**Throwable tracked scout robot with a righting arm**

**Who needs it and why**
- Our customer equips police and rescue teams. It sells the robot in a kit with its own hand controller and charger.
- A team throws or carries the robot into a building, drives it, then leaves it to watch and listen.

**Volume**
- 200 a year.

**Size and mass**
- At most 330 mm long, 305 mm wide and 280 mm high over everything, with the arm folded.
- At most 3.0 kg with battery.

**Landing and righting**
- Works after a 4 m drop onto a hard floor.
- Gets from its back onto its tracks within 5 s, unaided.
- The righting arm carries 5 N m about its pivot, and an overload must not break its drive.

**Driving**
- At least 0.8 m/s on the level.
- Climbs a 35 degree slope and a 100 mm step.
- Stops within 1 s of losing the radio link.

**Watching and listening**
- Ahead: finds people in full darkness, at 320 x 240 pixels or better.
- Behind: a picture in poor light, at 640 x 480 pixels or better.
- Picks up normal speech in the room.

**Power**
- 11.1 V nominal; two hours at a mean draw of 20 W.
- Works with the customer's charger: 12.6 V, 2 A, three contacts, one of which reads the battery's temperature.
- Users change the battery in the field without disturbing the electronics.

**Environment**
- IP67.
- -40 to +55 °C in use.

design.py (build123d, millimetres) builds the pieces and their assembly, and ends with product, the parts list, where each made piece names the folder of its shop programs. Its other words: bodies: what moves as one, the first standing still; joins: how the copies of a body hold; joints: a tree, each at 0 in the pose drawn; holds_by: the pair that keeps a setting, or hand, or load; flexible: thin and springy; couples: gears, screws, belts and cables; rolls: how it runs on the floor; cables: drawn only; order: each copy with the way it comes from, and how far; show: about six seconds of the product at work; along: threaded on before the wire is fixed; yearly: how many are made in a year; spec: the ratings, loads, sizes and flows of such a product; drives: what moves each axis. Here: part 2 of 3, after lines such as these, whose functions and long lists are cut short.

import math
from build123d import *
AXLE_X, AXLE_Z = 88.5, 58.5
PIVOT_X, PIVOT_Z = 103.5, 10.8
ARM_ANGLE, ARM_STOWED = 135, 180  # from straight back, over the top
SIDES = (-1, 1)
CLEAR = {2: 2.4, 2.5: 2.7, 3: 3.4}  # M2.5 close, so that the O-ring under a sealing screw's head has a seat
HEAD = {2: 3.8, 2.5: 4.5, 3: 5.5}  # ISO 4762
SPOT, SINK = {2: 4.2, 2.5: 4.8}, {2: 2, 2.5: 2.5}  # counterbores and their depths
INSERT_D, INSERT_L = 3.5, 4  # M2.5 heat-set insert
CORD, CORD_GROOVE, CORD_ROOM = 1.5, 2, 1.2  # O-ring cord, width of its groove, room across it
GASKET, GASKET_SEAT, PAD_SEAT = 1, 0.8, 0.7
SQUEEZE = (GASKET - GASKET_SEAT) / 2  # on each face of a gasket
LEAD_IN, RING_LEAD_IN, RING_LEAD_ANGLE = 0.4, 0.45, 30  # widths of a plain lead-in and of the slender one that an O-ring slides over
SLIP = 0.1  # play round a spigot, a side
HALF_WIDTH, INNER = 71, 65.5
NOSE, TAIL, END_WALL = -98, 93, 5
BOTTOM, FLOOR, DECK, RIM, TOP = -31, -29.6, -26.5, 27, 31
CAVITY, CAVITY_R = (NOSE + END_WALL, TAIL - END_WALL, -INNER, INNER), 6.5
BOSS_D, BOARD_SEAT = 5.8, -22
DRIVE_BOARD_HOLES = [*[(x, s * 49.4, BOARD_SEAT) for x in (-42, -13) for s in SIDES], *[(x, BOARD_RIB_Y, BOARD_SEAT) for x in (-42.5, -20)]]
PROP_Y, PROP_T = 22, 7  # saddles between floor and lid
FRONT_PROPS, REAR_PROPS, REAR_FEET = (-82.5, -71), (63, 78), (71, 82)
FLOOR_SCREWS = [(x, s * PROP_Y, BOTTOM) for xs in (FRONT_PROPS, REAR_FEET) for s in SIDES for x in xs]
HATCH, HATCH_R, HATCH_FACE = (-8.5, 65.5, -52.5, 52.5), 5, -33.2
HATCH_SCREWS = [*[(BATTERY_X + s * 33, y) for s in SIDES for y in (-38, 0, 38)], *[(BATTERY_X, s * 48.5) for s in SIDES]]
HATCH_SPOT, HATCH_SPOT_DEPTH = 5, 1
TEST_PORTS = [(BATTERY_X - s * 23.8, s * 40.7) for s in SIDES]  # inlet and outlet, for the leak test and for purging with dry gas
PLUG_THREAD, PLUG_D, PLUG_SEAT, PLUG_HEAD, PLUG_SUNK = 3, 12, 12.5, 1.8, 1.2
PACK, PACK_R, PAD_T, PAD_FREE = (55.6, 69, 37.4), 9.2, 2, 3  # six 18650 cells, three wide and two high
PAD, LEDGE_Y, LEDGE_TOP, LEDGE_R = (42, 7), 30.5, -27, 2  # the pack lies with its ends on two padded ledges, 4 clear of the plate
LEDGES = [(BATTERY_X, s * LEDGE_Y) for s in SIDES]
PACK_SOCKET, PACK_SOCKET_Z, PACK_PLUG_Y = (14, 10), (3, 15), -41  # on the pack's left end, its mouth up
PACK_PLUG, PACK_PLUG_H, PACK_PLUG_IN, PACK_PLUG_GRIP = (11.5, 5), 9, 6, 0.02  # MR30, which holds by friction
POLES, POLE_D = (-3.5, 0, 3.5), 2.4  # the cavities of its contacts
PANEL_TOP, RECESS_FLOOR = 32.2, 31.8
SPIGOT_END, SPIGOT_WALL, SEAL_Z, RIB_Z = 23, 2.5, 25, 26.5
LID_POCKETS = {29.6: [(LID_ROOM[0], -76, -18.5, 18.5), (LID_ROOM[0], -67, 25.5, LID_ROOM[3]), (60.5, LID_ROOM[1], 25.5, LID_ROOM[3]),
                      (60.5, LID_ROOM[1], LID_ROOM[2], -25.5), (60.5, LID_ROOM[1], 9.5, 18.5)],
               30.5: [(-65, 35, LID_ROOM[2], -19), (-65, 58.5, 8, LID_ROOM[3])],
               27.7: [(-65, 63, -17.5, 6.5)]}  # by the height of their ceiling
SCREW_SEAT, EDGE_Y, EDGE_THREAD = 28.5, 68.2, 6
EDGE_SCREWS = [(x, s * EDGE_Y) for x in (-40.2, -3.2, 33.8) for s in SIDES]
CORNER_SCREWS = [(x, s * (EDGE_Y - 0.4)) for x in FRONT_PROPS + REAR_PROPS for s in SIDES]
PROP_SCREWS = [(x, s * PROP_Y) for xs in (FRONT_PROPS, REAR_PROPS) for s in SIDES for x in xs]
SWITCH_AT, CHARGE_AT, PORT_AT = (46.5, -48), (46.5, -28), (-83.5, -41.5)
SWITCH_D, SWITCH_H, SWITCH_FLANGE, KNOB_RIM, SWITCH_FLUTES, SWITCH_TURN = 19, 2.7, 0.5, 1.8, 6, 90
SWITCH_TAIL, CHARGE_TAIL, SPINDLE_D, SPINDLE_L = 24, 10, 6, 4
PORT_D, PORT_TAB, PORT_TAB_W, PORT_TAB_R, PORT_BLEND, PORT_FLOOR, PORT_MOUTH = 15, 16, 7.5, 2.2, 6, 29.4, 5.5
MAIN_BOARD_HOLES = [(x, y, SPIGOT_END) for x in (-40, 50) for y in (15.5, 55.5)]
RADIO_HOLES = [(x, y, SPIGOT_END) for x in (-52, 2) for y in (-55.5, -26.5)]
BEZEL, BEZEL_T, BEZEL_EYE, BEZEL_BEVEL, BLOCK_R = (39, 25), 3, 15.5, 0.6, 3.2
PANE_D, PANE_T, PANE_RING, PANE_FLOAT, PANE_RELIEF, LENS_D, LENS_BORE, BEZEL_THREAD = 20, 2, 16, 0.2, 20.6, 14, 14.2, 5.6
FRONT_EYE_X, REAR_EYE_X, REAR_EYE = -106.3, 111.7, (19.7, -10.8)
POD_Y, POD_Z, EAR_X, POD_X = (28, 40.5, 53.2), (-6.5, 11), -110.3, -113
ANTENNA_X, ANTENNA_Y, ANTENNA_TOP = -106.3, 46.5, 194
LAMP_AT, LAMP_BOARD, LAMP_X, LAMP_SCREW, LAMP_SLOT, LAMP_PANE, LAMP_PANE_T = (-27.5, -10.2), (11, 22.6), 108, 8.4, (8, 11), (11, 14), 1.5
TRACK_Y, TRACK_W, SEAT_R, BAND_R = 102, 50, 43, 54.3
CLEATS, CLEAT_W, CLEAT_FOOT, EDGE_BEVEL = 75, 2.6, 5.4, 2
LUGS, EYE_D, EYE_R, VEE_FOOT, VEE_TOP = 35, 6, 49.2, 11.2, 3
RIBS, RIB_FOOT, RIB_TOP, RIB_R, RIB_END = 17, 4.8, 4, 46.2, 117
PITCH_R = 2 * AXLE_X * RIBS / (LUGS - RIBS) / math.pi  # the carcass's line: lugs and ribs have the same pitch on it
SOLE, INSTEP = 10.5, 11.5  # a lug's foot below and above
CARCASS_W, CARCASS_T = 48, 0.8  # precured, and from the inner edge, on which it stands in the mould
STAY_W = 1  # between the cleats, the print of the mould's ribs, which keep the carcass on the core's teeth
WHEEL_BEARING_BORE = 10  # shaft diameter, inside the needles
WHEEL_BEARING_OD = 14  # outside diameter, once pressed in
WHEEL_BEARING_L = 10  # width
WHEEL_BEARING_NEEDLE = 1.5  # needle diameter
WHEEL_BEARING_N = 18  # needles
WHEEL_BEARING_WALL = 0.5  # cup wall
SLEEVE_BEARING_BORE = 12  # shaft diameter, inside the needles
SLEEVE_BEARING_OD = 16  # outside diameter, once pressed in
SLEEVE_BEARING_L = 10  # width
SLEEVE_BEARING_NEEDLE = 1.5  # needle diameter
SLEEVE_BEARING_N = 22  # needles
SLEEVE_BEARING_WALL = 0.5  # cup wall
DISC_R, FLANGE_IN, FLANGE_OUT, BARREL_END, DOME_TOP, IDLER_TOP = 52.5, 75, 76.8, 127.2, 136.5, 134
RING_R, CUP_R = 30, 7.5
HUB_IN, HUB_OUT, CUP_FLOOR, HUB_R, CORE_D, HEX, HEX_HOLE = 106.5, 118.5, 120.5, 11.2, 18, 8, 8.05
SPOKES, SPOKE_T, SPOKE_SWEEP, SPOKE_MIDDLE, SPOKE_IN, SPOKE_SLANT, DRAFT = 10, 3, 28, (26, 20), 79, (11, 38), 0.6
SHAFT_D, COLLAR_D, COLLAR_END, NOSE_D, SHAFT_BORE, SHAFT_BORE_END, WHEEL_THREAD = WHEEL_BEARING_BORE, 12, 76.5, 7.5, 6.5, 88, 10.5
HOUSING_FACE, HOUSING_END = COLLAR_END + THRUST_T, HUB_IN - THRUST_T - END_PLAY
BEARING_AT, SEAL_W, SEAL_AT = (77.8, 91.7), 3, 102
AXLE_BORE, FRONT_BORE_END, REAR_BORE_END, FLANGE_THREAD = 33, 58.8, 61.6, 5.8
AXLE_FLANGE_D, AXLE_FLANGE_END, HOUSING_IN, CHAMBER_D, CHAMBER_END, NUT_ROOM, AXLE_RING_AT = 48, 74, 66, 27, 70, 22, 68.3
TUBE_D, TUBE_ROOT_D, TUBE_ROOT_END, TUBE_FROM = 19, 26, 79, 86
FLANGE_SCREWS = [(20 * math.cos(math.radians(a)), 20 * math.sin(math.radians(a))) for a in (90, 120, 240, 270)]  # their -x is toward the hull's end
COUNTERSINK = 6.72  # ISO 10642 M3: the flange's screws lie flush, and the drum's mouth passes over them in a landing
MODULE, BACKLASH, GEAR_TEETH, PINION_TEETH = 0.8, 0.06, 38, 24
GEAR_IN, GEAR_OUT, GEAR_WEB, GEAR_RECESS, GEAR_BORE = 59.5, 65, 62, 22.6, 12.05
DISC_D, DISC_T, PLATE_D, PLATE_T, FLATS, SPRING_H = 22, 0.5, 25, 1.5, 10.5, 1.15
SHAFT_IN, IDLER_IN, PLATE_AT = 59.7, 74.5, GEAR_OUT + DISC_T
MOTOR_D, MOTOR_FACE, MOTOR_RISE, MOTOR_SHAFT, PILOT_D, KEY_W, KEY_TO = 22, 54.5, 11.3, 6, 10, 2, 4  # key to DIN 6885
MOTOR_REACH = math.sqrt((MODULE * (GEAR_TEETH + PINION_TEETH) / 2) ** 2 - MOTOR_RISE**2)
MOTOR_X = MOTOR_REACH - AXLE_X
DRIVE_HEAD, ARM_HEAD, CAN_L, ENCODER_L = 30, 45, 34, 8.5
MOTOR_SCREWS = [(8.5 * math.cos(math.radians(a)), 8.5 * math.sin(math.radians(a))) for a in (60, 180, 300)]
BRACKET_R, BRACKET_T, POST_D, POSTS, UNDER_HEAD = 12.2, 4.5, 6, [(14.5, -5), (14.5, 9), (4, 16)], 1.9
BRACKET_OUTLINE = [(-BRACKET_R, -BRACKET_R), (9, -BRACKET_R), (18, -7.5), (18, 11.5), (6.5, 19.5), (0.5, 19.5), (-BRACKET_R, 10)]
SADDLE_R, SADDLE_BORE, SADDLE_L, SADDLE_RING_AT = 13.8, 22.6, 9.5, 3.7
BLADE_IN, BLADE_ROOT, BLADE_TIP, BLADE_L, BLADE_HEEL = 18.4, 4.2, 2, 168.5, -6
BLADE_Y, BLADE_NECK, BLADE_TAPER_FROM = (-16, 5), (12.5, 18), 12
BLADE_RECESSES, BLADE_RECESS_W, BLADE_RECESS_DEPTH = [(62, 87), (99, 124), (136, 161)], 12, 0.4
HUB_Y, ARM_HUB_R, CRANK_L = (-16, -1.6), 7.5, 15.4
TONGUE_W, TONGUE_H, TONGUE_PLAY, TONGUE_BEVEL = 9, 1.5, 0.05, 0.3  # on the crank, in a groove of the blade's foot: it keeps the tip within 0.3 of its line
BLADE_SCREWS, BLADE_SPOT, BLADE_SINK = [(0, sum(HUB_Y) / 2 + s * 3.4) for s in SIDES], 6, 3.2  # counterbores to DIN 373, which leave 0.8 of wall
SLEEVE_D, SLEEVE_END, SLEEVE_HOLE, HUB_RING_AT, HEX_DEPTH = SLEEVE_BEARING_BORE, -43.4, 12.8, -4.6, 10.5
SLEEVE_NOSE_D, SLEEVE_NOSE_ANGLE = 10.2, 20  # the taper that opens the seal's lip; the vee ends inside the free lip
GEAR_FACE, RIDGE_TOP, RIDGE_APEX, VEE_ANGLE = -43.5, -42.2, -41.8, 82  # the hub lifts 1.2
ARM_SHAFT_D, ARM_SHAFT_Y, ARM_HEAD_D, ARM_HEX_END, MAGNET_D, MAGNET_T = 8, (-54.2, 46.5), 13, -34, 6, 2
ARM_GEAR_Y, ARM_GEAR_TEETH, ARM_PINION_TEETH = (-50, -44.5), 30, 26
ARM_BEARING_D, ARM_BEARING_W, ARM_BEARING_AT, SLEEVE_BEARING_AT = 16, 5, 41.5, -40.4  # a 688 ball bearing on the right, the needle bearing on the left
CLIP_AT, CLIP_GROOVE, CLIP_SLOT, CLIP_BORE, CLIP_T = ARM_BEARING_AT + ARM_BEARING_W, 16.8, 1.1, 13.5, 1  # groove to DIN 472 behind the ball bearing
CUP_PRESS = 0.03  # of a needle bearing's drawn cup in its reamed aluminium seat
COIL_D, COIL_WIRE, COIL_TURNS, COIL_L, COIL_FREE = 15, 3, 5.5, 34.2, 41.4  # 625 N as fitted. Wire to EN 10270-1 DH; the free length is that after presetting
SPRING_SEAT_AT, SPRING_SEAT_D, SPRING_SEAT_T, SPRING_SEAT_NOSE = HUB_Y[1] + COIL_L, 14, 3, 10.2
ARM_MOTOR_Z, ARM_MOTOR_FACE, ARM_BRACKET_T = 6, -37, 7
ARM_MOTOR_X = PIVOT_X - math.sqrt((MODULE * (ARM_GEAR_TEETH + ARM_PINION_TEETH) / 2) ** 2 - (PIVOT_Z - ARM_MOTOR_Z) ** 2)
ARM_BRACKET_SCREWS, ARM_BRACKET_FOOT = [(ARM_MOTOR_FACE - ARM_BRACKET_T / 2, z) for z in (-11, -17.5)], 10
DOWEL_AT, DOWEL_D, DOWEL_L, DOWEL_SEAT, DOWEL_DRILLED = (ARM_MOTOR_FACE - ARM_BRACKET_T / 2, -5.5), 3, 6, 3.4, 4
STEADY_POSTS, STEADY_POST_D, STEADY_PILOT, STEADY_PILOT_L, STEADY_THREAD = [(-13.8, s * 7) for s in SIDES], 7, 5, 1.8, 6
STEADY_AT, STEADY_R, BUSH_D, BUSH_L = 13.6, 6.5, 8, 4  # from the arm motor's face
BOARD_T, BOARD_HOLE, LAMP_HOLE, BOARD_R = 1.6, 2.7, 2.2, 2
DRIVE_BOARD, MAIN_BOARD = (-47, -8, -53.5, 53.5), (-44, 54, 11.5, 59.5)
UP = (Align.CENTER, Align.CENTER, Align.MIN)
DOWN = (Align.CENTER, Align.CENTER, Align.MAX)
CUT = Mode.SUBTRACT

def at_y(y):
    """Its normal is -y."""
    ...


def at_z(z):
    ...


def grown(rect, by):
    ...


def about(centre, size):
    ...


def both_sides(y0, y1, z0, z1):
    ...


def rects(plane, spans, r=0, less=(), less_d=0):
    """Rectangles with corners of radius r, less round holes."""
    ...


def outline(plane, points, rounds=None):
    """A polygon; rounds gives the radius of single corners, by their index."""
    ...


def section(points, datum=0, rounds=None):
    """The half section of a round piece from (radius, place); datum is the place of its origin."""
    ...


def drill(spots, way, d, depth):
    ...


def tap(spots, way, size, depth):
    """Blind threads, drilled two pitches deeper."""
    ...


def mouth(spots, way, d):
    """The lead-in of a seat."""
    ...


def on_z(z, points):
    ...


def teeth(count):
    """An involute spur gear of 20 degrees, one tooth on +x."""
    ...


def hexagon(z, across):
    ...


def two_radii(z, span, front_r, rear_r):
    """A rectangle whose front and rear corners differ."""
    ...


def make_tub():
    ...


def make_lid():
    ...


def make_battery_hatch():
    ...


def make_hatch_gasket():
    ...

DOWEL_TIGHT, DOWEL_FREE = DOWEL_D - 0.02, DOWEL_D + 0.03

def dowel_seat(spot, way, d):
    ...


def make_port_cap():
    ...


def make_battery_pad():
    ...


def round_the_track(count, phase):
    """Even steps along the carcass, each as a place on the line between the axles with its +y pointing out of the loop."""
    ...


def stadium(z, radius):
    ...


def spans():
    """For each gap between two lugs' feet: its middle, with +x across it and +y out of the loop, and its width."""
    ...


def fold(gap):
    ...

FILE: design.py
def make_track():
    # 72 Shore A. The outer band bends on its carcass, and the inner band's folds by under 10% of strain, so the belt turns with less than 0.1 N m at the wheel
    neck, tip = CLEAT_W / 2, AXLE_Z - CLEAT_W / 2
    with BuildSketch() as cleat:
        with BuildLine():
            foot = Line((-CLEAT_FOOT / 2, BAND_R - 0.2), (CLEAT_FOOT / 2, BAND_R - 0.2))
            for s in SIDES:
                flank = Line((s * neck, tip), (s * neck, BAND_R + 1.5))
                TangentArc(flank @ 1, foot @ ((s + 1) / 2), tangent=(0, -1))
            ThreePointArc((-neck, tip), (0, AXLE_Z), (neck, tip))
        make_face()
    low, high, half = EYE_R - EYE_D / 2, EYE_R + EYE_D / 2, math.pi * PITCH_R / RIBS
    side = [(SOLE / 2, SEAT_R), (INSTEP / 2, low), (half - VEE_FOOT / 2, low), (half - VEE_TOP / 2, high), (half - VEE_TOP / 2, PITCH_R)]
    with BuildSketch() as lug:
        add(outline(Plane.XY, [(s * x, y) for s in (1, -1) for x, y in side[::s]], {2: 0.5, 7: 0.5}))
        with Locations((0, EYE_R)):
            Circle(EYE_D / 2, mode=CUT)
    with BuildPart() as envelope:
        extrude(stadium(-TRACK_W / 2, AXLE_Z + 0.1), amount=TRACK_W)
        chamfer(envelope.edges().filter_by(Plane.XY), EDGE_BEVEL)
    with BuildPart() as track:
        with BuildSketch(at_z(-TRACK_W / 2)):
            SlotCenterToCenter(2 * AXLE_X, 2 * BAND_R)
            with Locations(*round_the_track(CLEATS, 0.5)):
                add(cleat.sketch)
            SlotCenterToCenter(2 * AXLE_X, 2 * PITCH_R - CARCASS_T, mode=CUT)  # the vees reach the carcass, which the core's teeth carry
            with Locations(*round_the_track(LUGS, 0)):
                add(lug.sketch)
        extrude(amount=TRACK_W)
        add(envelope.part, mode=Mode.INTERSECT)
        add([place * fold(gap) for place, gap in spans()])
        with BuildSketch(at_z(-TRACK_W / 2)):
            with Locations(*round_the_track(CLEATS, 0)):
                add(rects(Plane.XY, [(-STAY_W / 2, STAY_W / 2, PITCH_R, BAND_R + 0.1)]))
        extrude(amount=CARCASS_W, mode=CUT)
        add(make_track_carcass(), mode=CUT)
    return track.part


def make_track_carcass():
    with BuildPart() as carcass:
        with BuildSketch(at_z(-TRACK_W / 2)):
            SlotCenterToCenter(2 * AXLE_X, 2 * PITCH_R + CARCASS_T)
            SlotCenterToCenter(2 * AXLE_X, 2 * PITCH_R - CARCASS_T, mode=CUT)
        extrude(amount=CARCASS_W)
    return carcass.part


def lean(a, b):
    return (b - a) * math.tan(math.radians(DRAFT))


# The barrel's draft stands up to 0.5 into the track's lugs, so the spokes keep the belt taut. A bead in its mouth holds the dome's rim.
BARREL_WALL, BEAD, BEAD_AT, BARREL_BEVEL = 1.5, 0.5, 125.5, 1.2
BARREL_R, WAIST_R = SEAT_R + lean(FLANGE_OUT, BARREL_END), SEAT_R - BARREL_WALL
DRUM_OUTSIDE = [(DISC_R - 0.1, FLANGE_IN), (DISC_R, FLANGE_OUT), (BARREL_R, FLANGE_OUT), (SEAT_R, BARREL_END)]
DRUM_MOUTH = [(WAIST_R + 0.1, BARREL_END), (WAIST_R - BEAD, BEAD_AT + BEAD), (WAIST_R - BEAD, BEAD_AT), (WAIST_R, BEAD_AT - BEAD)]
THROAT_R = WAIST_R - 0.1 + lean(FLANGE_IN + BARREL_BEVEL, HUB_OUT)
DRUM_INSIDE = [(WAIST_R - 0.1, HUB_OUT), (THROAT_R, FLANGE_IN + BARREL_BEVEL), (THROAT_R + BARREL_BEVEL, FLANGE_IN)]


def make_wheel_drum():
    # 74 Shore D. The curved spokes of four wheels stop a fall of 2 m in 17 and one of 4 m in 25, and spring back; the barrel has 27 of room
    hub = [(CORE_D / 2, HUB_IN), (HUB_R - lean(HUB_IN, HUB_OUT), HUB_IN), (HUB_R, HUB_OUT), (CORE_D / 2, HUB_OUT)]
    polar = lambda r, a: (r * math.cos(math.radians(a)), r * math.sin(math.radians(a)))
    with BuildPart() as spoke:
        with BuildSketch(at_z(HUB_OUT - HUB_IN)):
            with BuildLine(mode=Mode.PRIVATE):
                spiral = ThreePointArc(polar((CORE_D + SPOKE_T) / 2 + 0.1, 0), polar(*SPOKE_MIDDLE), polar(SEAT_R - SPOKE_T / 2 - 0.1, SPOKE_SWEEP))
            SlotArc(spiral, SPOKE_T)
        extrude(amount=SPOKE_IN - HUB_OUT, taper=DRAFT)
        wedge = section([(0, HUB_IN), (SPOKE_SLANT[0], HUB_IN), (SPOKE_SLANT[1], SPOKE_IN), (0, SPOKE_IN)], HUB_IN)
        extrude(Rot(0, 0, SPOKE_SWEEP) * wedge, amount=WAIST_R, both=True, mode=CUT)  # room for the axle housing
    with BuildPart() as rib:
        for z in (FLANGE_OUT, RIB_END):
            less = lean(FLANGE_OUT, z)
            side = [(WAIST_R + 0.8, RIB_FOOT / 2 + 0.1 - less), (RIB_R - less, RIB_TOP / 2 - less)]
            add(outline(at_z(z - HUB_IN), [(r, s * y) for s in SIDES for r, y in side[::-s]], {1: 0.8, 2: 0.8}))
        loft(ruled=True)
    with BuildPart() as drum:
        revolve(section(DRUM_OUTSIDE + DRUM_MOUTH + DRUM_INSIDE, HUB_IN, {0: 0.8}), Axis.Z)
        with PolarLocations(0, RIBS, 90):
            add(rib.part)
        revolve(section(hub, HUB_IN), Axis.Z)
        with PolarLocations(0, SPOKES):
            add(spoke.part)
    return drum.part


DOME_WALL, LIP_R, LIP_END, CROWN = 1.5, WAIST_R - BEAD - 0.05, 123.5, 133.3
DOME_LIP = [(LIP_R + 0.1, BARREL_END + 2.6), (LIP_R, BEAD_AT - 0.1), (LIP_R + BEAD - 0.05, BEAD_AT - BEAD - 0.1), (LIP_R - 0.3, LIP_END), (LIP_R - 1.3, LIP_END), (LIP_R - 1.5, BARREL_END + 2.8)]


def dome_inside(top):
    return [(48.5, BARREL_END), (47.5, BARREL_END + 1.2), *DOME_LIP, (RING_R + 3, CROWN - 2.2), (RING_R - 1.9, CROWN - 2.2), (RING_R - 2.1, top - 0.8 - DOME_WALL),
            (CUP_R + DOME_WALL, top - DOME_WALL), (CUP_R + DOME_WALL - 0.3, HUB_OUT), (NOSE_D / 2 + 0.15, HUB_OUT)]


def dome(top):
    """64 Shore D. Its cup folds in a landing on the side, until the track's edge takes the blow."""
    outside = [(NOSE_D / 2 + 0.2, CUP_FLOOR), (CUP_R - 0.3, CUP_FLOOR), (CUP_R, top), (RING_R - 0.6, top - 0.8), (RING_R - 0.4, CROWN - 0.9), (RING_R + 0.6, CROWN - 0.9),
               (RING_R + 0.8, CROWN), (40, CROWN - 1.3), (48, BARREL_END + 2.6), (DISC_R - 0.1, BARREL_END + 2.8), (DISC_R, BARREL_END)]
    with BuildPart() as shell:
        revolve(section(outside + dome_inside(top), HUB_OUT, {1: 0.8, 2: 1.5, 3: min(1.2, (top - CROWN) / 2), 7: 70, 8: 2, 9: 2}), Axis.Z)
    return shell.part


def make_wheel_dome():
    return dome(DOME_TOP)


def make_idler_dome():
    return dome(IDLER_TOP)


def make_wheel_core():
    with BuildPart() as core:
        Cylinder(CORE_D / 2, HUB_OUT - HUB_IN, align=UP)  # knurled, drawn plain
        extrude(hexagon(0, HEX_HOLE), amount=HUB_OUT - HUB_IN, mode=CUT)
    return core.part


SPIGOT_R = AXLE_BORE / 2 - 0.025
HOUSING_SPIGOT = [(SPIGOT_R - LEAD_IN, HOUSING_IN), (SPIGOT_R, HOUSING_IN + LEAD_IN), (SPIGOT_R, HALF_WIDTH), (AXLE_FLANGE_D / 2, HALF_WIDTH)]
HOUSING_TUBE = [(TUBE_D / 2 - LEAD_IN, HOUSING_END), (TUBE_D / 2, HOUSING_END - LEAD_IN), (TUBE_D / 2, TUBE_FROM), (TUBE_ROOT_D / 2, TUBE_ROOT_END),
                (TUBE_ROOT_D / 2, AXLE_FLANGE_END + 2.5), (TUBE_ROOT_D / 2 + 2.5, AXLE_FLANGE_END), (AXLE_FLANGE_D / 2 - LEAD_IN, AXLE_FLANGE_END), (AXLE_FLANGE_D / 2, AXLE_FLANGE_END - LEAD_IN)]
BEARING_SEAT = WHEEL_BEARING_OD - CUP_PRESS
HOUSING_BORE = [(CHAMBER_D / 2, HOUSING_IN), (CHAMBER_D / 2, CHAMBER_END), (NUT_ROOM / 2, CHAMBER_END), (NUT_ROOM / 2, HOUSING_FACE), (BEARING_SEAT / 2 + LEAD_IN, HOUSING_FACE),
                (BEARING_SEAT / 2, HOUSING_FACE + LEAD_IN), (BEARING_SEAT / 2, HOUSING_END)]


def groove(r0, r1, z0, width, datum=0):
    return section([(r0, z0), (r1, z0), (r1, z0 + width), (r0, z0 + width)], datum)


def make_axle_housing():
    with BuildPart() as housing:
        revolve(section(HOUSING_SPIGOT + HOUSING_TUBE[::-1] + HOUSING_BORE[::-1], HALF_WIDTH), Axis.Z)
        revolve(groove(AXLE_BORE / 2 - CORD_ROOM, AXLE_BORE / 2, AXLE_RING_AT - CORD_GROOVE / 2, CORD_GROOVE, HALF_WIDTH), Axis.Z, mode=CUT)
        with Locations(*on_z(AXLE_FLANGE_END - HALF_WIDTH, FLANGE_SCREWS)):
            CounterSinkHole(CLEAR[3] / 2, COUNTERSINK / 2, AXLE_FLANGE_END - HALF_WIDTH, 90)
        mouth([(0, 0, HOUSING_END - HALF_WIDTH)], (0, 0, -1), BEARING_SEAT)
    return housing.part


HEX_R = 4.6  # the hexagon's corners pass the seal's lip
SHAFT_END = [(NOSE_D / 2 - 0.3, CUP_FLOOR), (NOSE_D / 2, CUP_FLOOR - 0.3), (NOSE_D / 2, HUB_OUT - 0.7), (HEX_R, HUB_OUT - 1.5), (HEX_R, HUB_IN),
             (SHAFT_D / 2, HUB_IN - 0.6), (SHAFT_D / 2, COLLAR_END), (COLLAR_D / 2 - 0.2, COLLAR_END), (COLLAR_D / 2, COLLAR_END - 0.2)]
DRIVE_SHAFT = SHAFT_END + [(COLLAR_D / 2, GEAR_WEB - DISC_T), (DISC_D / 2, GEAR_WEB - DISC_T), (DISC_D / 2, SHAFT_IN)]
IDLER_SHAFT = SHAFT_END + [(COLLAR_D / 2, IDLER_IN)]


def wheel_shaft(profile):
    inner_end = profile[-1][1]
    with BuildPart() as shaft:
        revolve(section([(0, CUP_FLOOR), *profile, (0, inner_end)], HUB_IN), Axis.Z)
        with BuildSketch():
            Circle(SHAFT_D)
            RegularPolygon(HEX / 2, 6, major_radius=False, mode=CUT)
        extrude(amount=CUP_FLOOR - HUB_IN, mode=CUT)
        drill([(0, 0, inner_end - HUB_IN)], (0, 0, 1), SHAFT_BORE, SHAFT_BORE_END - inner_end)
        tap([(0, 0, CUP_FLOOR - HUB_IN)], (0, 0, -1), 5, WHEEL_THREAD)
    return shaft.part


FLATS_FROM = PLATE_AT - 1  # the cutter runs out under the gear


def make_drive_shaft():
    with BuildPart() as shaft:
        add(wheel_shaft(DRIVE_SHAFT))
        extrude(rects(at_z(FLATS_FROM - HUB_IN), both_sides(FLATS / 2, COLLAR_D, -COLLAR_D, COLLAR_D)), amount=COLLAR_END - FLATS_FROM, mode=CUT)
    return shaft.part


def make_idler_shaft():
    return wheel_shaft(IDLER_SHAFT)


# ---------------------------------------------------------------- track drive
def make_drive_gear():
    with BuildPart() as gear:
        extrude(teeth(GEAR_TEETH), amount=GEAR_OUT - GEAR_IN)
        drill([(0, 0, 0)], (0, 0, 1), GEAR_BORE, GEAR_OUT - GEAR_IN)
        drill([(0, 0, 0)], (0, 0, 1), GEAR_RECESS, GEAR_WEB - GEAR_IN)
    return gear.part


PINION_BORE, PILOT_BORE, ARM_PINION_W = MOTOR_SHAFT + 0.03, PILOT_D + 0.05, ARM_GEAR_Y[1] - ARM_GEAR_Y[0]


def pinion(count, width):
    with BuildPart() as gear:
        extrude(teeth(count), amount=width)
        drill([(0, 0, 0)], (0, 0, 1), PINION_BORE, width)
        extrude(rects(Plane.XY, [(0, KEY_TO, -KEY_W / 2, KEY_W / 2)]), amount=width, mode=CUT)
    return gear.part


def make_drive_pinion():
    return pinion(PINION_TEETH, GEAR_OUT - GEAR_IN)


def make_friction_disc():
    with BuildPart() as disc:
        revolve(groove(COLLAR_D / 2 + 0.2, DISC_D / 2, 0, DISC_T), Axis.Z)
    return disc.part

def make_pressure_plate():
    with BuildPart() as plate:
        with BuildSketch():
            Circle(COLLAR_D / 2 + 0.15)
            Rectangle(FLATS + 0.3, PLATE_D, mode=Mode.INTERSECT)
        hole = extrude(amount=PLATE_T, mode=Mode.PRIVATE)
        Cylinder(PLATE_D / 2, PLATE_T, align=UP)
        add(hole, mode=CUT)
    return plate.part


def motor_seat(thick):
    """The bore for a gearhead's pilot, and its three sunk screws."""
    drill([(0, 0, 0)], (0, 0, 1), PILOT_BORE, thick)
    drill(on_z(0, MOTOR_SCREWS), (0, 0, 1), CLEAR[2.5], thick)
    drill(on_z(UNDER_HEAD, MOTOR_SCREWS), (0, 0, 1), SPOT[2.5], thick - UNDER_HEAD)


def make_motor_bracket():
    with BuildPart() as bracket:
        extrude(outline(Plane.XY, BRACKET_OUTLINE, {0: BRACKET_R - 1, 1: 3, 2: 3, 3: 3, 4: 3, 5: 3, 6: 8}), amount=BRACKET_T)
        with Locations(*POSTS):
            Cylinder(POST_D / 2, INNER - MOTOR_FACE, align=UP)
        drill(on_z(0, POSTS), (0, 0, 1), 2.5, INNER - MOTOR_FACE)
        motor_seat(BRACKET_T)
    return bracket.part


def make_motor_saddle():
    xs, top, foot = [x - MOTOR_X for x in FRONT_PROPS], MOTOR_RISE - RIB_Z, MOTOR_RISE - DECK
    with BuildPart() as saddle:
        extrude(rects(Plane.XY, [(xs[0] - 3.5, xs[1] + 3.5, top, foot)]), amount=PROP_T / 2, both=True)
        with Locations((0, 0, -PROP_T / 2)):
            Cylinder(SADDLE_R, SADDLE_L, align=UP)
            Cylinder(SADDLE_BORE / 2, SADDLE_L, align=UP, mode=CUT)
        with Locations((0, 0, SADDLE_RING_AT)):
            Cylinder(MOTOR_D / 2 + CORD_ROOM, CORD_GROOVE, mode=CUT)
        extrude(rects(Plane.XY, [(xs[0] - 1, xs[1] + 1, SADDLE_R + 0.5, foot - 6.5)], 3), amount=PROP_T, both=True, mode=CUT)  # cables pass here
        for y, way in ((top, 1), (foot, -1)):
            drill([(x, y, 0) for x in xs], (0, way, 0), INSERT_D, INSERT_L + 1)
    return saddle.part


# ---------------------------------------------------------------- arm
def blade_thickness(x):
    return BLADE_ROOT + (BLADE_TIP - BLADE_ROOT) * max(x - BLADE_TAPER_FROM, 0) / (BLADE_L - BLADE_TAPER_FROM)


BLADE_MIDDLE = sum(BLADE_Y) / 2
BLADE_POCKETS = [((*span, BLADE_MIDDLE - BLADE_RECESS_W / 2, BLADE_MIDDLE + BLADE_RECESS_W / 2), round(BLADE_IN + blade_thickness(span[1]) - BLADE_RECESS_DEPTH, 1)) for span in BLADE_RECESSES]
HEEL_BEVEL, BLADE_FOOT = 2.8, CRANK_L - TONGUE_H + SLIP


def make_arm_blade():
    back = BLADE_IN + BLADE_ROOT
    edge_on = [(BLADE_HEEL, BLADE_FOOT), (-BLADE_HEEL, BLADE_FOOT), (-BLADE_HEEL, BLADE_IN), (BLADE_L, BLADE_IN), (BLADE_L, BLADE_IN + BLADE_TIP), (BLADE_TAPER_FROM, back), (BLADE_HEEL + HEEL_BEVEL, back), (BLADE_HEEL, back - HEEL_BEVEL)]
    plan = [(BLADE_HEEL, BLADE_Y[0]), (BLADE_L, BLADE_Y[0]), (BLADE_L, BLADE_Y[1]), (BLADE_NECK[1], BLADE_Y[1]), (BLADE_NECK[0], HUB_Y[1]), (BLADE_HEEL, HUB_Y[1])]
    with BuildPart() as blade:
        extrude(outline(at_z(BLADE_Y[0]), edge_on), amount=BLADE_Y[1] - BLADE_Y[0])
        extrude(outline(at_y(BLADE_FOOT), plan, {1: 2, 2: 2, 3: 4, 4: 4}), amount=BLADE_FOOT - back, mode=Mode.INTERSECT)
        extrude(rects(at_y(CRANK_L), [(-TONGUE_W / 2, TONGUE_W / 2, *BLADE_Y)]), amount=TONGUE_H, mode=CUT)
        for span, floor in BLADE_POCKETS:
            extrude(rects(at_y(floor), [span], BLOCK_R), amount=-BLADE_ROOT, mode=CUT)
        with Locations(*[Plane((x, back, z), z_dir=(0, 1, 0)) for x, z in BLADE_SCREWS]):
            CounterBoreHole(CLEAR[3] / 2, BLADE_SPOT / 2, BLADE_SINK, back - CRANK_L)
    return blade.part


BLADE_THREAD, ARM_BORE, ARM_GEAR_BORE = 7, ARM_SHAFT_D + 0.05, 2 * HEX_R + 0.05


def vee(z):
    """The section of the clutch's vee and ridge, from the place z to their common apex."""
    half = (RIDGE_APEX - z) * math.tan(math.radians(VEE_ANGLE / 2))
    return outline(at_y(0), [(-half, z), (half, z), (0, RIDGE_APEX)])


def sleeve(d):
    """The sleeve's outline at diameter d, from its tapered nose to the crank."""
    taper = (d - SLEEVE_NOSE_D) / 2 / math.tan(math.radians(SLEEVE_NOSE_ANGLE))
    return [(SLEEVE_NOSE_D / 2, SLEEVE_END), (d / 2, SLEEVE_END + taper), (d / 2, HUB_Y[0])]


TONGUE = about((0, sum(HUB_Y) / 2), (TONGUE_W - TONGUE_PLAY, HUB_Y[1] - HUB_Y[0]))


def make_arm_hub():
    with BuildPart() as hub:
        with BuildSketch(at_z(HUB_Y[0])) as crank:
            Circle(ARM_HUB_R)
            Rectangle(-2 * BLADE_HEEL, CRANK_L - TONGUE_H, align=(Align.CENTER, Align.MIN))
            fillet(crank.vertices().filter_by_position(Axis.Y, 1, ARM_HUB_R), 6)
        extrude(amount=HUB_Y[1] - HUB_Y[0])
        extrude(rects(at_y(CRANK_L), [TONGUE]), amount=TONGUE_H)
        chamfer(hub.edges().filter_by(Axis.Z).group_by(Axis.Y)[-1], TONGUE_BEVEL)
        revolve(section([(0, SLEEVE_END), *sleeve(SLEEVE_D), (0, HUB_Y[0])]), Axis.Z)
        drill([(0, 0, SLEEVE_END)], (0, 0, 1), ARM_BORE, HUB_Y[1] - SLEEVE_END)
        mouth([(0, 0, SLEEVE_END)], (0, 0, 1), ARM_BORE)
        extrude(hexagon(SLEEVE_END, HEX_HOLE), amount=HEX_DEPTH, mode=CUT)
        revolve(groove(ARM_SHAFT_D / 2, ARM_SHAFT_D / 2 + CORD_ROOM, HUB_RING_AT - CORD_GROOVE / 2, CORD_GROOVE), Axis.Z, mode=CUT)
        extrude(vee(SLEEVE_END), amount=SLEEVE_D, both=True, mode=CUT)
        tap([(x, CRANK_L, z) for x, z in BLADE_SCREWS], (0, -1, 0), 3, BLADE_THREAD)
    return hub.part


END_THREAD, MAGNET_SEAT, JOURNAL_END = 12.5, MAGNET_D + 0.1, GEAR_FACE - 0.2
ARM_SHAFT = [(ARM_SHAFT_D / 2 - LEAD_IN, ARM_SHAFT_Y[1]), (ARM_SHAFT_D / 2, ARM_SHAFT_Y[1] - 2 * LEAD_IN), (ARM_SHAFT_D / 2, ARM_HEX_END), (HEX_R, ARM_HEX_END - 0.6),
             (HEX_R, ARM_GEAR_Y[0]), (ARM_HEAD_D / 2, ARM_GEAR_Y[0]), (ARM_HEAD_D / 2, ARM_SHAFT_Y[0])]


def make_arm_shaft():
    """Of steel that isn't magnetic, since its head holds the encoder's magnet."""
    with BuildPart() as shaft:
        revolve(section([(0, ARM_SHAFT_Y[1]), *ARM_SHAFT, (0, ARM_SHAFT_Y[0])]), Axis.Z)
        with BuildSketch(at_z(JOURNAL_END)):
            Circle(ARM_HEAD_D)
            RegularPolygon(HEX / 2, 6, major_radius=False, mode=CUT)
        extrude(amount=ARM_HEX_END - JOURNAL_END, mode=CUT)
        drill([(0, 0, ARM_SHAFT_Y[0])], (0, 0, 1), MAGNET_SEAT, MAGNET_T)
        tap([(0, 0, ARM_SHAFT_Y[1])], (0, 0, -1), 4, END_THREAD)
    return shaft.part


def make_arm_gear():
    back = ARM_GEAR_Y[0]
    with BuildPart() as ridge:
        extrude(Pos(0, 0, -back) * vee(GEAR_FACE), amount=SLEEVE_D, both=True)
        Cylinder(SLEEVE_D / 2, RIDGE_TOP - back, align=UP, mode=Mode.INTERSECT)
    with BuildPart() as gear:
        extrude(teeth(ARM_GEAR_TEETH), amount=ARM_GEAR_Y[1] - back)
        Cylinder(SLEEVE_D / 2, GEAR_FACE - back, align=UP)
        add(ridge.part)
        drill([(0, 0, 0)], (0, 0, 1), ARM_GEAR_BORE, RIDGE_TOP - back)
        mouth([(0, 0, 0)], (0, 0, 1), ARM_GEAR_BORE)
    return gear.part


SPRING_SEAT = [(SPRING_SEAT_NOSE / 2, ARM_BEARING_AT), (SPRING_SEAT_NOSE / 2, SPRING_SEAT_AT + SPRING_SEAT_T), (SPRING_SEAT_D / 2, SPRING_SEAT_AT + SPRING_SEAT_T), (SPRING_SEAT_D / 2, SPRING_SEAT_AT)]
SPRING_SEAT_BORE = ARM_SHAFT_D + 0.1


def make_spring_seat():
    with BuildPart() as seat:
        revolve(section([(SPRING_SEAT_BORE / 2, ARM_BEARING_AT), *SPRING_SEAT, (SPRING_SEAT_BORE / 2, SPRING_SEAT_AT)], SPRING_SEAT_AT), Axis.Z)
    return seat.part


def make_arm_pinion():
    return pinion(ARM_PINION_TEETH, ARM_PINION_W)


def make_clutch_spring():
    # The room that the coil fills as fitted
    with BuildPart() as coil:
        revolve(groove(COIL_D / 2 - COIL_WIRE, COIL_D / 2, 0, COIL_L), Axis.Z)
    return coil.part


BRACKET_FACE = TAIL - ARM_MOTOR_X
ARM_BRACKET_HOLES = [(BRACKET_FACE, z - ARM_MOTOR_Z, ARM_BRACKET_T / 2) for _, z in ARM_BRACKET_SCREWS]
ARM_BRACKET_DOWEL = (BRACKET_FACE, DOWEL_AT[1] - ARM_MOTOR_Z, ARM_BRACKET_T / 2)
ARM_BRACKET_NOSE, PILOT_SEAT = STEADY_POSTS[0][0] - STEADY_POST_D / 2, STEADY_PILOT_L + 0.2


def make_arm_motor_bracket():
    heel, toe, nose = BRACKET_FACE - ARM_BRACKET_FOOT, ARM_BRACKET_HOLES[-1][1] - 3.5, ARM_BRACKET_NOSE
    shape = [(BRACKET_FACE, toe), (BRACKET_FACE, BRACKET_R), (nose, BRACKET_R), (nose, -BRACKET_R), (heel, -BRACKET_R), (heel, toe)]
    with BuildPart() as bracket:
        extrude(outline(Plane.XY, shape, {2: STEADY_POST_D / 2, 3: STEADY_POST_D / 2, 4: 1.6}), amount=ARM_BRACKET_T)
        motor_seat(ARM_BRACKET_T)
        drill(ARM_BRACKET_HOLES, (-1, 0, 0), CLEAR[3], ARM_BRACKET_FOOT)
        dowel_seat(ARM_BRACKET_DOWEL, (-1, 0, 0), DOWEL_FREE)
        drill(on_z(0, STEADY_POSTS), (0, 0, 1), CLEAR[2.5], ARM_BRACKET_T)
        drill(on_z(ARM_BRACKET_T, STEADY_POSTS), (0, 0, -1), STEADY_PILOT, PILOT_SEAT)
    return bracket.part


STEADY_TIP, STEADY_END, BUSH_SEAT = ARM_BRACKET_T - STEADY_PILOT_L, STEADY_AT + BUSH_L, BUSH_D - 0.02


def make_pinion_steady():
    """Carries the end of the arm motor's shaft, and so takes most of the tooth load off the gearhead."""
    with BuildPart() as steady:
        with BuildSketch(at_z(STEADY_AT)):
            with BuildLine():
                middle = STEADY_POSTS[1]
                reach, turn = math.hypot(*middle), math.atan2(middle[1], middle[0])
                flank = turn - math.acos((STEADY_R - STEADY_POST_D / 2) / reach)
                on_boss = lambda s: (STEADY_R * math.cos(flank), s * STEADY_R * math.sin(flank))
                on_post = lambda s: (middle[0] + STEADY_POST_D / 2 * math.cos(flank), s * (middle[1] + STEADY_POST_D / 2 * math.sin(flank)))
                ThreePointArc(on_boss(-1), (STEADY_R, 0), on_boss(1))
                for s in SIDES:
                    edge = Line(on_boss(s), on_post(s))
                    TangentArc(on_post(s), (ARM_BRACKET_NOSE, s * middle[1]), tangent=edge % 1)
                Line(*[(ARM_BRACKET_NOSE, y) for _, y in STEADY_POSTS])
            make_face()
        extrude(amount=BUSH_L)
        with Locations(*on_z(STEADY_AT, STEADY_POSTS)):
            Cylinder(STEADY_POST_D / 2, STEADY_AT - ARM_BRACKET_T, align=DOWN)
            Cylinder(STEADY_PILOT / 2 - 0.025, STEADY_AT - STEADY_TIP, align=DOWN)
        tap(on_z(STEADY_TIP, STEADY_POSTS), (0, 0, 1), 2.5, STEADY_THREAD)
        drill([(0, 0, STEADY_AT)], (0, 0, 1), BUSH_SEAT, BUSH_L)
        mouth([(0, 0, STEADY_AT)], (0, 0, 1), BUSH_SEAT)
    return steady.part


def make_rear_cradle():
    front, back, mouth_r = REAR_PROPS[0] - 3.5, REAR_FEET[1] + 4, SADDLE_BORE / 2
    cheek = [(front, DECK), (back, DECK), (back, ARM_MOTOR_Z - mouth_r), (ARM_MOTOR_X - mouth_r, ARM_MOTOR_Z - mouth_r), (ARM_MOTOR_X - mouth_r, ARM_MOTOR_Z + mouth_r),
             (ARM_MOTOR_X, ARM_MOTOR_Z + mouth_r), (ARM_MOTOR_X, RIB_Z), (front, RIB_Z)]
    with BuildPart() as cradle:
        for s in SIDES:
            extrude(outline(at_y(s * PROP_Y), cheek, {3: mouth_r - 0.5, 4: mouth_r - 0.5}), amount=PROP_T / 2, both=True)
        extrude(rects(at_y(0), [(front + 2.5, back - 2.5, DECK + 7, ARM_MOTOR_Z - mouth_r - 2.5), (front + 2.5, ARM_MOTOR_X - mouth_r - 2.5, -5, RIB_Z - 7)], 2), amount=2 * PROP_Y, both=True, mode=CUT)
        extrude(rects(at_z(DECK), [(x, x + 7, -PROP_Y, PROP_Y) for x in (front, back - 7)]), amount=1.6)
        drill([(x, s * PROP_Y, DECK) for x in REAR_FEET for s in SIDES], (0, 0, 1), INSERT_D, INSERT_L + 1)
        drill([(x, s * PROP_Y, RIB_Z) for x in REAR_PROPS for s in SIDES], (0, 0, -1), INSERT_D, INSERT_L + 1)
    return cradle.part


# ---------------------------------------------------------------- boards
def board(span, holes, d=BOARD_HOLE):
    with BuildPart() as bare:
        extrude(rects(Plane.XY, [span], BOARD_R, holes, d), amount=BOARD_T)
    return bare.part


def make_drive_board():
    return board(DRIVE_BOARD, DRIVE_BOARD_HOLES)


def make_main_board():
    """It hangs from the lid with its parts downward, so its y is the robot's -y."""
    return board((*MAIN_BOARD[:2], -MAIN_BOARD[3], -MAIN_BOARD[2]), [(x, -y) for x, y, _ in MAIN_BOARD_HOLES])


def make_lamp_board():
    return board(about((0, 0), LAMP_BOARD), [(0, s * LAMP_SCREW) for s in SIDES], LAMP_HOLE)


# ---------------------------------------------------------------- bought parts
def screw(size, length, head, socket):
    """head: its half section, from the bearing face up."""
    with BuildPart() as part:
        revolve(section([(0, -length), (size / 2 - 0.3, -length), (size / 2, 0.3 - length), *head, (0, head[-1][1])]), Axis.Z)
        extrude(hexagon(head[-1][1], socket), amount=-0.5 * size, mode=CUT)
    return part.part


def make_cap_screw(size, length):
    r = HEAD[size] / 2
    return screw(size, length, [(size / 2, 0), (r, 0), (r, size - 0.2), (r - 0.2, size)], {2: 1.5, 2.5: 2, 3: 2.5}[size])


def make_button_screw(size, length):
    r, high, socket = {2.5: (2.35, 1.4, 1.5), 4: (3.8, 2.2, 2.5), 5: (4.75, 2.75, 3)}[size]
    return screw(size, length, [(size / 2, 0), (r, 0), (r, 0.15 * high), (0.9 * r, 0.4 * high), (0.68 * r, 0.75 * high), (0.42 * r, high)], socket)


def make_flange_screw():
    """Countersunk; its origin is the middle of its top face."""
    return screw(3, 8, [(3 / 2, (3 - COUNTERSINK) / 2), (COUNTERSINK / 2, 0)], 2)


def make_ring(bore, outside, width):
    with BuildPart() as ring:
        Cylinder(outside / 2, width, align=UP)
        if bore:
            Cylinder(bore / 2, width, align=UP, mode=CUT)
    return ring.part


def make_pane():
    with BuildPart() as pane:
        Cylinder(PANE_D / 2, PANE_T, align=UP)
        chamfer(pane.edges().filter_by(GeomType.CIRCLE), 0.3)
    return pane.part


def make_wheel_bearing_cup():
    with BuildPart() as cup:
        Cylinder(WHEEL_BEARING_OD / 2, WHEEL_BEARING_L)
        fillet(cup.edges().filter_by(GeomType.CIRCLE), 0.8 * WHEEL_BEARING_WALL)  # drawn and rolled over
        Cylinder(WHEEL_BEARING_OD / 2 - WHEEL_BEARING_WALL, WHEEL_BEARING_L - 2 * WHEEL_BEARING_WALL, mode=Mode.SUBTRACT)
        Cylinder(WHEEL_BEARING_BORE / 2 + 0.2 * WHEEL_BEARING_NEEDLE, WHEEL_BEARING_L, mode=Mode.SUBTRACT)  # the lips keep the cage in
    return Pos(0, 0, WHEEL_BEARING_L / 2) * cup.part


def make_wheel_bearing_needles():
    middle, room = (WHEEL_BEARING_BORE + WHEEL_BEARING_NEEDLE) / 2, WHEEL_BEARING_L - 2 * WHEEL_BEARING_WALL
    with BuildPart() as needles:
        Cylinder(middle + 0.25 * WHEEL_BEARING_NEEDLE, room - 0.2)  # the cage
        Cylinder(middle - 0.2 * WHEEL_BEARING_NEEDLE, room, mode=Mode.SUBTRACT)
        with PolarLocations(middle, WHEEL_BEARING_N):
            Cylinder(WHEEL_BEARING_NEEDLE / 2 - 0.01, room - 0.4 * WHEEL_BEARING_NEEDLE - 0.6)
    return Pos(0, 0, WHEEL_BEARING_L / 2) * needles.part


def make_sleeve_bearing_cup():
    with BuildPart() as cup:
        Cylinder(SLEEVE_BEARING_OD / 2, SLEEVE_BEARING_L)
        fillet(cup.edges().filter_by(GeomType.CIRCLE), 0.8 * SLEEVE_BEARING_WALL)  # drawn and rolled over
        Cylinder(SLEEVE_BEARING_OD / 2 - SLEEVE_BEARING_WALL, SLEEVE_BEARING_L - 2 * SLEEVE_BEARING_WALL, mode=Mode.SUBTRACT)
        Cylinder(SLEEVE_BEARING_BORE / 2 + 0.2 * SLEEVE_BEARING_NEEDLE, SLEEVE_BEARING_L, mode=Mode.SUBTRACT)  # the lips keep the cage in
    return Pos(0, 0, SLEEVE_BEARING_L / 2) * cup.part


def make_sleeve_bearing_needles():
    middle, room = (SLEEVE_BEARING_BORE + SLEEVE_BEARING_NEEDLE) / 2, SLEEVE_BEARING_L - 2 * SLEEVE_BEARING_WALL
    with BuildPart() as needles:
        Cylinder(middle + 0.25 * SLEEVE_BEARING_NEEDLE, room - 0.2)  # the cage
        Cylinder(middle - 0.2 * SLEEVE_BEARING_NEEDLE, room, mode=Mode.SUBTRACT)
        with PolarLocations(middle, SLEEVE_BEARING_N):
            Cylinder(SLEEVE_BEARING_NEEDLE / 2 - 0.01, room - 0.4 * SLEEVE_BEARING_NEEDLE - 0.6)
    return Pos(0, 0, SLEEVE_BEARING_L / 2) * needles.part


def make_circlip():
    """Wound from flat wire, without lugs, and drawn sprung into its groove."""
    with BuildPart() as clip:
        revolve(groove(CLIP_BORE / 2, CLIP_GROOVE / 2, 0, CLIP_T), Axis.Z, 345)
    return clip.part


def make_dowel():
    with BuildPart() as dowel:
        Cylinder(DOWEL_D / 2, DOWEL_L, align=UP)
        chamfer(dowel.edges().filter_by(GeomType.CIRCLE), 0.3)
    return dowel.part


def make_insert():
    with BuildPart() as insert:
        revolve(groove(2.5 / 2, INSERT_D / 2, -INSERT_L, INSERT_L), Axis.Z)
    return insert.part


def make_o_ring(bore):
    with BuildPart() as ring:
        Torus((bore + CORD) / 2, CORD / 2)
    return ring.part


def make_lid_seal():
    inset = CORD_ROOM - CORD / 2
    path = rects(Plane.XY, [grown(CAVITY, -inset)], CAVITY_R - inset).wire()
    with BuildPart() as seal:
        with BuildSketch(Plane(path @ 0, z_dir=path % 0)):
            Circle(CORD / 2)
        sweep(path=path)
    return seal.part


def make_lip_seal(shaft, outside):
    """Drawn free: its lip is 0.4 smaller than the shaft."""
    r, big = shaft / 2, outside / 2
    with BuildPart() as seal:
        revolve(section([(r + 0.5, 0), (big, 0), (big, SEAL_W), (big - 0.6, SEAL_W), (big - 0.6, 1), (r + 0.9, 1), (r + 0.6, SEAL_W - 0.3), (r + 0.2, SEAL_W - 0.3), (r - 0.2, 0.7 * SEAL_W)]), Axis.Z)
    return seal.part


def make_disc_spring():
    """Drawn at its set height, 0.45 under the free one."""
    with BuildPart() as disc:
        revolve(section([(PLATE_D / 2, 0), (PLATE_D / 2, 0.9), (6.1, SPRING_H), (6.1, SPRING_H - 0.9)]), Axis.Z)
    return disc.part


def make_clutch_nut():
    with BuildPart() as nut:
        extrude(hexagon(0, 18), amount=6)
        revolve(section([(6, 0), (8.5, 0), (10.5, 1.15), (10.5, 4.85), (8.5, 6), (6, 6)]), Axis.Z, mode=Mode.INTERSECT)
    return nut.part


def make_gearmotor(head):
    """Gearhead, motor and tail cap, behind the mounting face. The track motors' caps hold their encoders."""
    r, can_end = MOTOR_D / 2, -head - CAN_L
    with BuildPart() as motor:
        revolve(section([(3.1, -4), (3.1, 1.5), (PILOT_D / 2 - 0.3, 1.5), (PILOT_D / 2, 1.2), (PILOT_D / 2, 0), (r, 0), (r, 0.4 - head), (r - 0.4, -head), (r, -0.4 - head),
                         (r, can_end), (r - 3, can_end), (r - 3, can_end - ENCODER_L), (0, can_end - ENCODER_L), (0, -4)]), Axis.Z)
        with Locations((r - 3, 0, can_end - ENCODER_L / 2)):
            Box(5, 9, 5)  # keyed socket
        drill(on_z(0, MOTOR_SCREWS), (0, 0, -1), 2.5, 5)
    return motor.part


def make_motor_shaft(length, key_from, key_to):
    with BuildPart() as shaft:
        revolve(section([(0, -3.9), (MOTOR_SHAFT / 2, -3.9), (MOTOR_SHAFT / 2, length - 0.3), (MOTOR_SHAFT / 2 - 0.3, length), (0, length)]), Axis.Z)
        extrude(rects(at_z(key_from + 0.4), [(0, KEY_TO - 0.2, -KEY_W / 2, KEY_W / 2)]), amount=key_to - key_from - 0.8)
    return shaft.part


def make_camera(side, depth, lens, corner):
    with BuildPart() as camera:
        extrude(rects(Plane.XY, [about((0, 0), (side, side))], corner), amount=-depth)
        revolve(section([(0, 0), (LENS_D / 2, 0), (LENS_D / 2, lens), (LENS_D / 2 - 1.2, lens), (LENS_D / 2 - 2, lens - 1), (0, lens - 0.4)]), Axis.Z)
    return camera.part


def make_antenna():
    high = ANTENNA_TOP - POD_Z[1]
    with BuildPart() as whip:
        revolve(section([(0, -7), (3, -7), (3, 0), (6.2, 0), (6.2, 5), (2, 10), (1.6, 26), (0.9, 28), (0.9, high - 5), (1.6, high - 4.5), (1.6, high), (0, high)], 0, {4: 5, 10: 0.4}), Axis.Z)
    return whip.part


def panel_bush(thread, behind):
    return [(0, -behind), (thread / 2 - 1, -behind), (thread / 2 - 1, -7), (thread / 2, -7), (thread / 2, 0)]


def low_dome(head, high):
    return [(head / 2 - 3, high - 0.3), (head / 2 - 3.4, high - 0.7), (head / 2 - 3.8, high - 0.2), (0, high)]


def fluted(profile, head, flutes):
    with BuildPart() as unit:
        revolve(section(profile), Axis.Z)
        with PolarLocations(head / 2 + 1.2, flutes, 15):
            Cylinder(2, SWITCH_H, align=UP, mode=CUT)
    return unit.part


def make_charging_socket(head=15, high=2.4):
    return fluted([*panel_bush(12, CHARGE_TAIL), (head / 2, 0), (head / 2, 0.5), *low_dome(head, high)], head, 4)


def make_power_switch():
    r, bore = SWITCH_D / 2, SPINDLE_D / 2 + 0.03
    return fluted([*panel_bush(16, SWITCH_TAIL), (r, 0), (r, SWITCH_FLANGE), (bore, SWITCH_FLANGE), (bore, -SPINDLE_L - 0.2), (0, -SPINDLE_L - 0.2)], SWITCH_D, SWITCH_FLUTES)


def make_switch_knob():
    """It only turns, and bears on the switch's flange: a landing on the back can't switch the robot off."""
    r, spindle = SWITCH_D / 2, SPINDLE_D / 2
    return fluted([(0, -SPINDLE_L), (spindle, -SPINDLE_L), (spindle, SWITCH_FLANGE), (r, SWITCH_FLANGE), (r, KNOB_RIM), *low_dome(SWITCH_D, SWITCH_H)], SWITCH_D, SWITCH_FLUTES)


def make_service_socket():
    with BuildPart() as socket:
        revolve(section([(0, -11), (5.5, -11), (5.5, RIB_Z - PORT_FLOOR), (4, RIB_Z - PORT_FLOOR), (4, 0), (PORT_MOUTH / 2, 0), (PORT_MOUTH / 2, -5), (0, -5)]), Axis.Z)
    return socket.part


def make_test_plug():
    with BuildPart() as plug:
        r = PLUG_THREAD / 2
        revolve(section([(0, -4), (r - 0.3, -4), (r, -3.7), (r, 0), (PLUG_D / 2, 0), (PLUG_D / 2, PLUG_HEAD - 0.4), (PLUG_D / 2 - 0.4, PLUG_HEAD), (0, PLUG_HEAD)]), Axis.Z)
        with Locations((0, 0, PLUG_HEAD)):
            Box(1.6, PLUG_D, 1.6, mode=CUT)
    return plug.part


def plug_shape(z, y=0, grip=0):
    """Round at one end and square at the other, so that it goes in one way only."""
    return two_radii(z, grown(about((0, y), PACK_PLUG), grip), 2.4 + grip, 0.5 + grip)


def make_battery():
    (width, reach), (low, high) = PACK_SOCKET, PACK_SOCKET_Z
    with BuildPart() as pack:
        extrude(rects(at_y(0), [(-PACK[0] / 2, PACK[0] / 2, 0, PACK[2])], PACK_R), amount=PACK[1] / 2, both=True)
        extrude(rects(at_y(-PACK[1] / 2), [(-width / 2, width / 2, low, high)], 1), amount=reach)
        extrude(plug_shape(high, PACK_PLUG_Y), amount=-PACK_PLUG_IN, mode=CUT)
    return pack.part


def make_battery_plug():
    with BuildPart() as plug:
        extrude(plug_shape(0, grip=PACK_PLUG_GRIP), amount=-PACK_PLUG_IN)
        extrude(rects(Plane.XY, [grown(about((0, 0), PACK_PLUG), 0.3)], 1), amount=PACK_PLUG_H)
        drill([(x, 0, -PACK_PLUG_IN) for x in POLES], (0, 0, 1), POLE_D, PACK_PLUG_IN + PACK_PLUG_H)
    return plug.part


RADIO = (RADIO_HOLES[0][0], RADIO_HOLES[-1][0], RADIO_HOLES[0][1], RADIO_HOLES[-1][1])
RADIO_CAN, RADIO_TOP = (RADIO[0] + 4.5, RADIO[1] - 4.5, RADIO[2] - 2, RADIO[3] + 2), max(LID_POCKETS) - GASKET_SEAT


def make_radio():
    with BuildPart() as radio:
        extrude(rects(at_z(SPIGOT_END), [grown(RADIO, 3.5)], BOARD_R, RADIO_HOLES, BOARD_HOLE), amount=-BOARD_T)
        extrude(rects(at_z(SPIGOT_END), [RADIO_CAN], 1), amount=RADIO_TOP - SPIGOT_END)
        extrude(rects(at_z(SPIGOT_END - BOARD_T), [(RADIO[1] - 12, RADIO[1] - 7, RADIO[2] + 7, RADIO[3] - 7), *[about((RADIO[0], RADIO[2] + y), (4, 4)) for y in (10, 19)]]), amount=-4)  # sockets
    return radio.part


def make_thermal_pad():
    with BuildPart() as pad:
        extrude(rects(at_z(RADIO_TOP), [grown(RADIO_CAN, -2)]), amount=GASKET)
    return pad.part


# ---------------------------------------------------------------- places
HULL = Pos(0, 0, AXLE_Z)


def facing(spot, way):
    """A place on the hull whose z points along way."""
    return HULL * Plane(spot, x_dir=(0, 1, 0) if way[0] else (1, 0, 0), z_dir=way).location


def meshed(gear_turn, gear_teeth, pinion_teeth, line):
    """The angle of a pinion that meshes with a gear; line is the direction from gear to pinion."""
    return line + 180 + 180 / pinion_teeth - (gear_turn - line) * gear_teeth / pinion_teeth


ABOVE, BELOW, AHEAD, BEHIND = (0, 0, 1), (0, 0, -1), (-1, 0, 0), (1, 0, 0)

AXLES = [facing((x, 0, 0), (0, s, 0)) for x in (-AXLE_X, AXLE_X) for s in SIDES]  # front left, front right, rear left, rear right
WHEELS = [axle * Rot(0, 0, 90 + 90 * s) for axle, s in zip(AXLES, SIDES * 2)]
HOUSINGS = [axle * Rot(0, 0, 90 + 90 * end) for axle, end in zip(AXLES, (-1, -1, 1, 1))]
TRACKS = [wheel * Pos(s * -AXLE_X, 0, TRACK_Y) for wheel, s in zip(WHEELS, SIDES)]
MOTORS = [axle * Pos(MOTOR_REACH, -MOTOR_RISE, MOTOR_FACE) for axle in AXLES[:2]]
PINIONS = [motor * Rot(0, 0, meshed(0, GEAR_TEETH, PINION_TEETH, -math.degrees(math.atan2(MOTOR_RISE, MOTOR_REACH)))) for motor in MOTORS]
PIVOT = facing((PIVOT_X, 0, PIVOT_Z), (0, 1, 0))
ARM = PIVOT * Rot(0, 0, -ARM_ANGLE)
ARM_MOTOR = facing((ARM_MOTOR_X, ARM_MOTOR_FACE, ARM_MOTOR_Z), (0, -1, 0))
ARM_PINION = ARM_MOTOR * Rot(0, 0, meshed(ARM_ANGLE, ARM_GEAR_TEETH, ARM_PINION_TEETH, math.degrees(math.atan2(ARM_MOTOR_Z - PIVOT_Z, ARM_MOTOR_X - PIVOT_X))))
EYES = [facing((FRONT_EYE_X, 0, 0), AHEAD), facing((REAR_EYE_X, *REAR_EYE), BEHIND)]
ARM_PINION_AT = ARM_MOTOR_FACE - ARM_GEAR_Y[1]


def along(places, *offsets):
    return [place * Pos(0, 0, z) for place in places for z in offsets]


def copies(places, piece):
    return [place * piece for place in places]


def standing(spots, way, piece):
    return [facing(spot, way) * piece for spot in spots]


if __name__ == "__main__":
    short_screw, long_screw, small_screw = make_cap_screw(2.5, 6), make_cap_screw(2.5, 8), make_cap_screw(2, 6)
    insert, pane = make_insert(), make_pane()
    front_props, rear_props = PROP_SCREWS[:4], PROP_SCREWS[4:]
    assembly = Compound(children=[
        HULL * make_tub(),  # Tub-1
        HULL * make_lid(),  # Lid-1
        HULL * Pos(0, 0, SEAL_Z) * make_lid_seal(),  # Lid seal-1
        *standing(on_z(SCREW_SEAT, EDGE_SCREWS + CORNER_SCREWS), ABOVE, short_screw),  # Lid screw
        *standing(on_z(SCREW_SEAT, PROP_SCREWS), ABOVE, short_screw),  # Prop screw
        *standing(on_z(BOTTOM + SINK[2.5], FLOOR_SCREWS), BELOW, short_screw),  # Floor screw
        facing((*SWITCH_AT, PANEL_TOP), ABOVE) * make_power_switch(),  # Power switch-1
        facing((*SWITCH_AT, PANEL_TOP), ABOVE) * make_switch_knob(),  # Switch knob-1
        facing((*CHARGE_AT, PANEL_TOP), ABOVE) * make_charging_socket(),  # Charging socket-1
        facing((*PORT_AT, PORT_FLOOR), ABOVE) * make_service_socket(),  # Service socket-1
        facing((*PORT_AT, PORT_FLOOR), ABOVE) * make_port_cap(),  # Port cap-1
        facing((0, 0, SPIGOT_END), BELOW) * make_main_board(),  # Main board-1
        HULL * make_radio(),  # Radio-1
        HULL * make_thermal_pad(),  # Thermal pad-1
        *standing(on_z(SPIGOT_END - BOARD_T, MAIN_BOARD_HOLES + RADIO_HOLES), BELOW, short_screw),  # Board screw
        HULL * Pos(0, 0, BOARD_SEAT) * make_drive_board(),  # Drive board-1
        *standing(on_z(BOARD_SEAT + BOARD_T, DRIVE_BOARD_HOLES), ABOVE, short_screw),  # Board screw
        HULL * make_battery_hatch(),  # Battery hatch-1
        HULL * Pos(0, 0, BOTTOM - SQUEEZE) * make_hatch_gasket(),  # Hatch gasket-1
        *standing(on_z(HATCH_FACE + HATCH_SPOT_DEPTH, HATCH_SCREWS), BELOW, make_button_screw(2.5, 5)),  # Hatch screw
        *standing(on_z(HATCH_FACE + PLUG_SUNK, TEST_PORTS), BELOW, make_test_plug()),  # Test plug
        *standing(on_z(LEDGE_TOP, LEDGES), ABOVE, make_battery_pad()),  # Battery pad
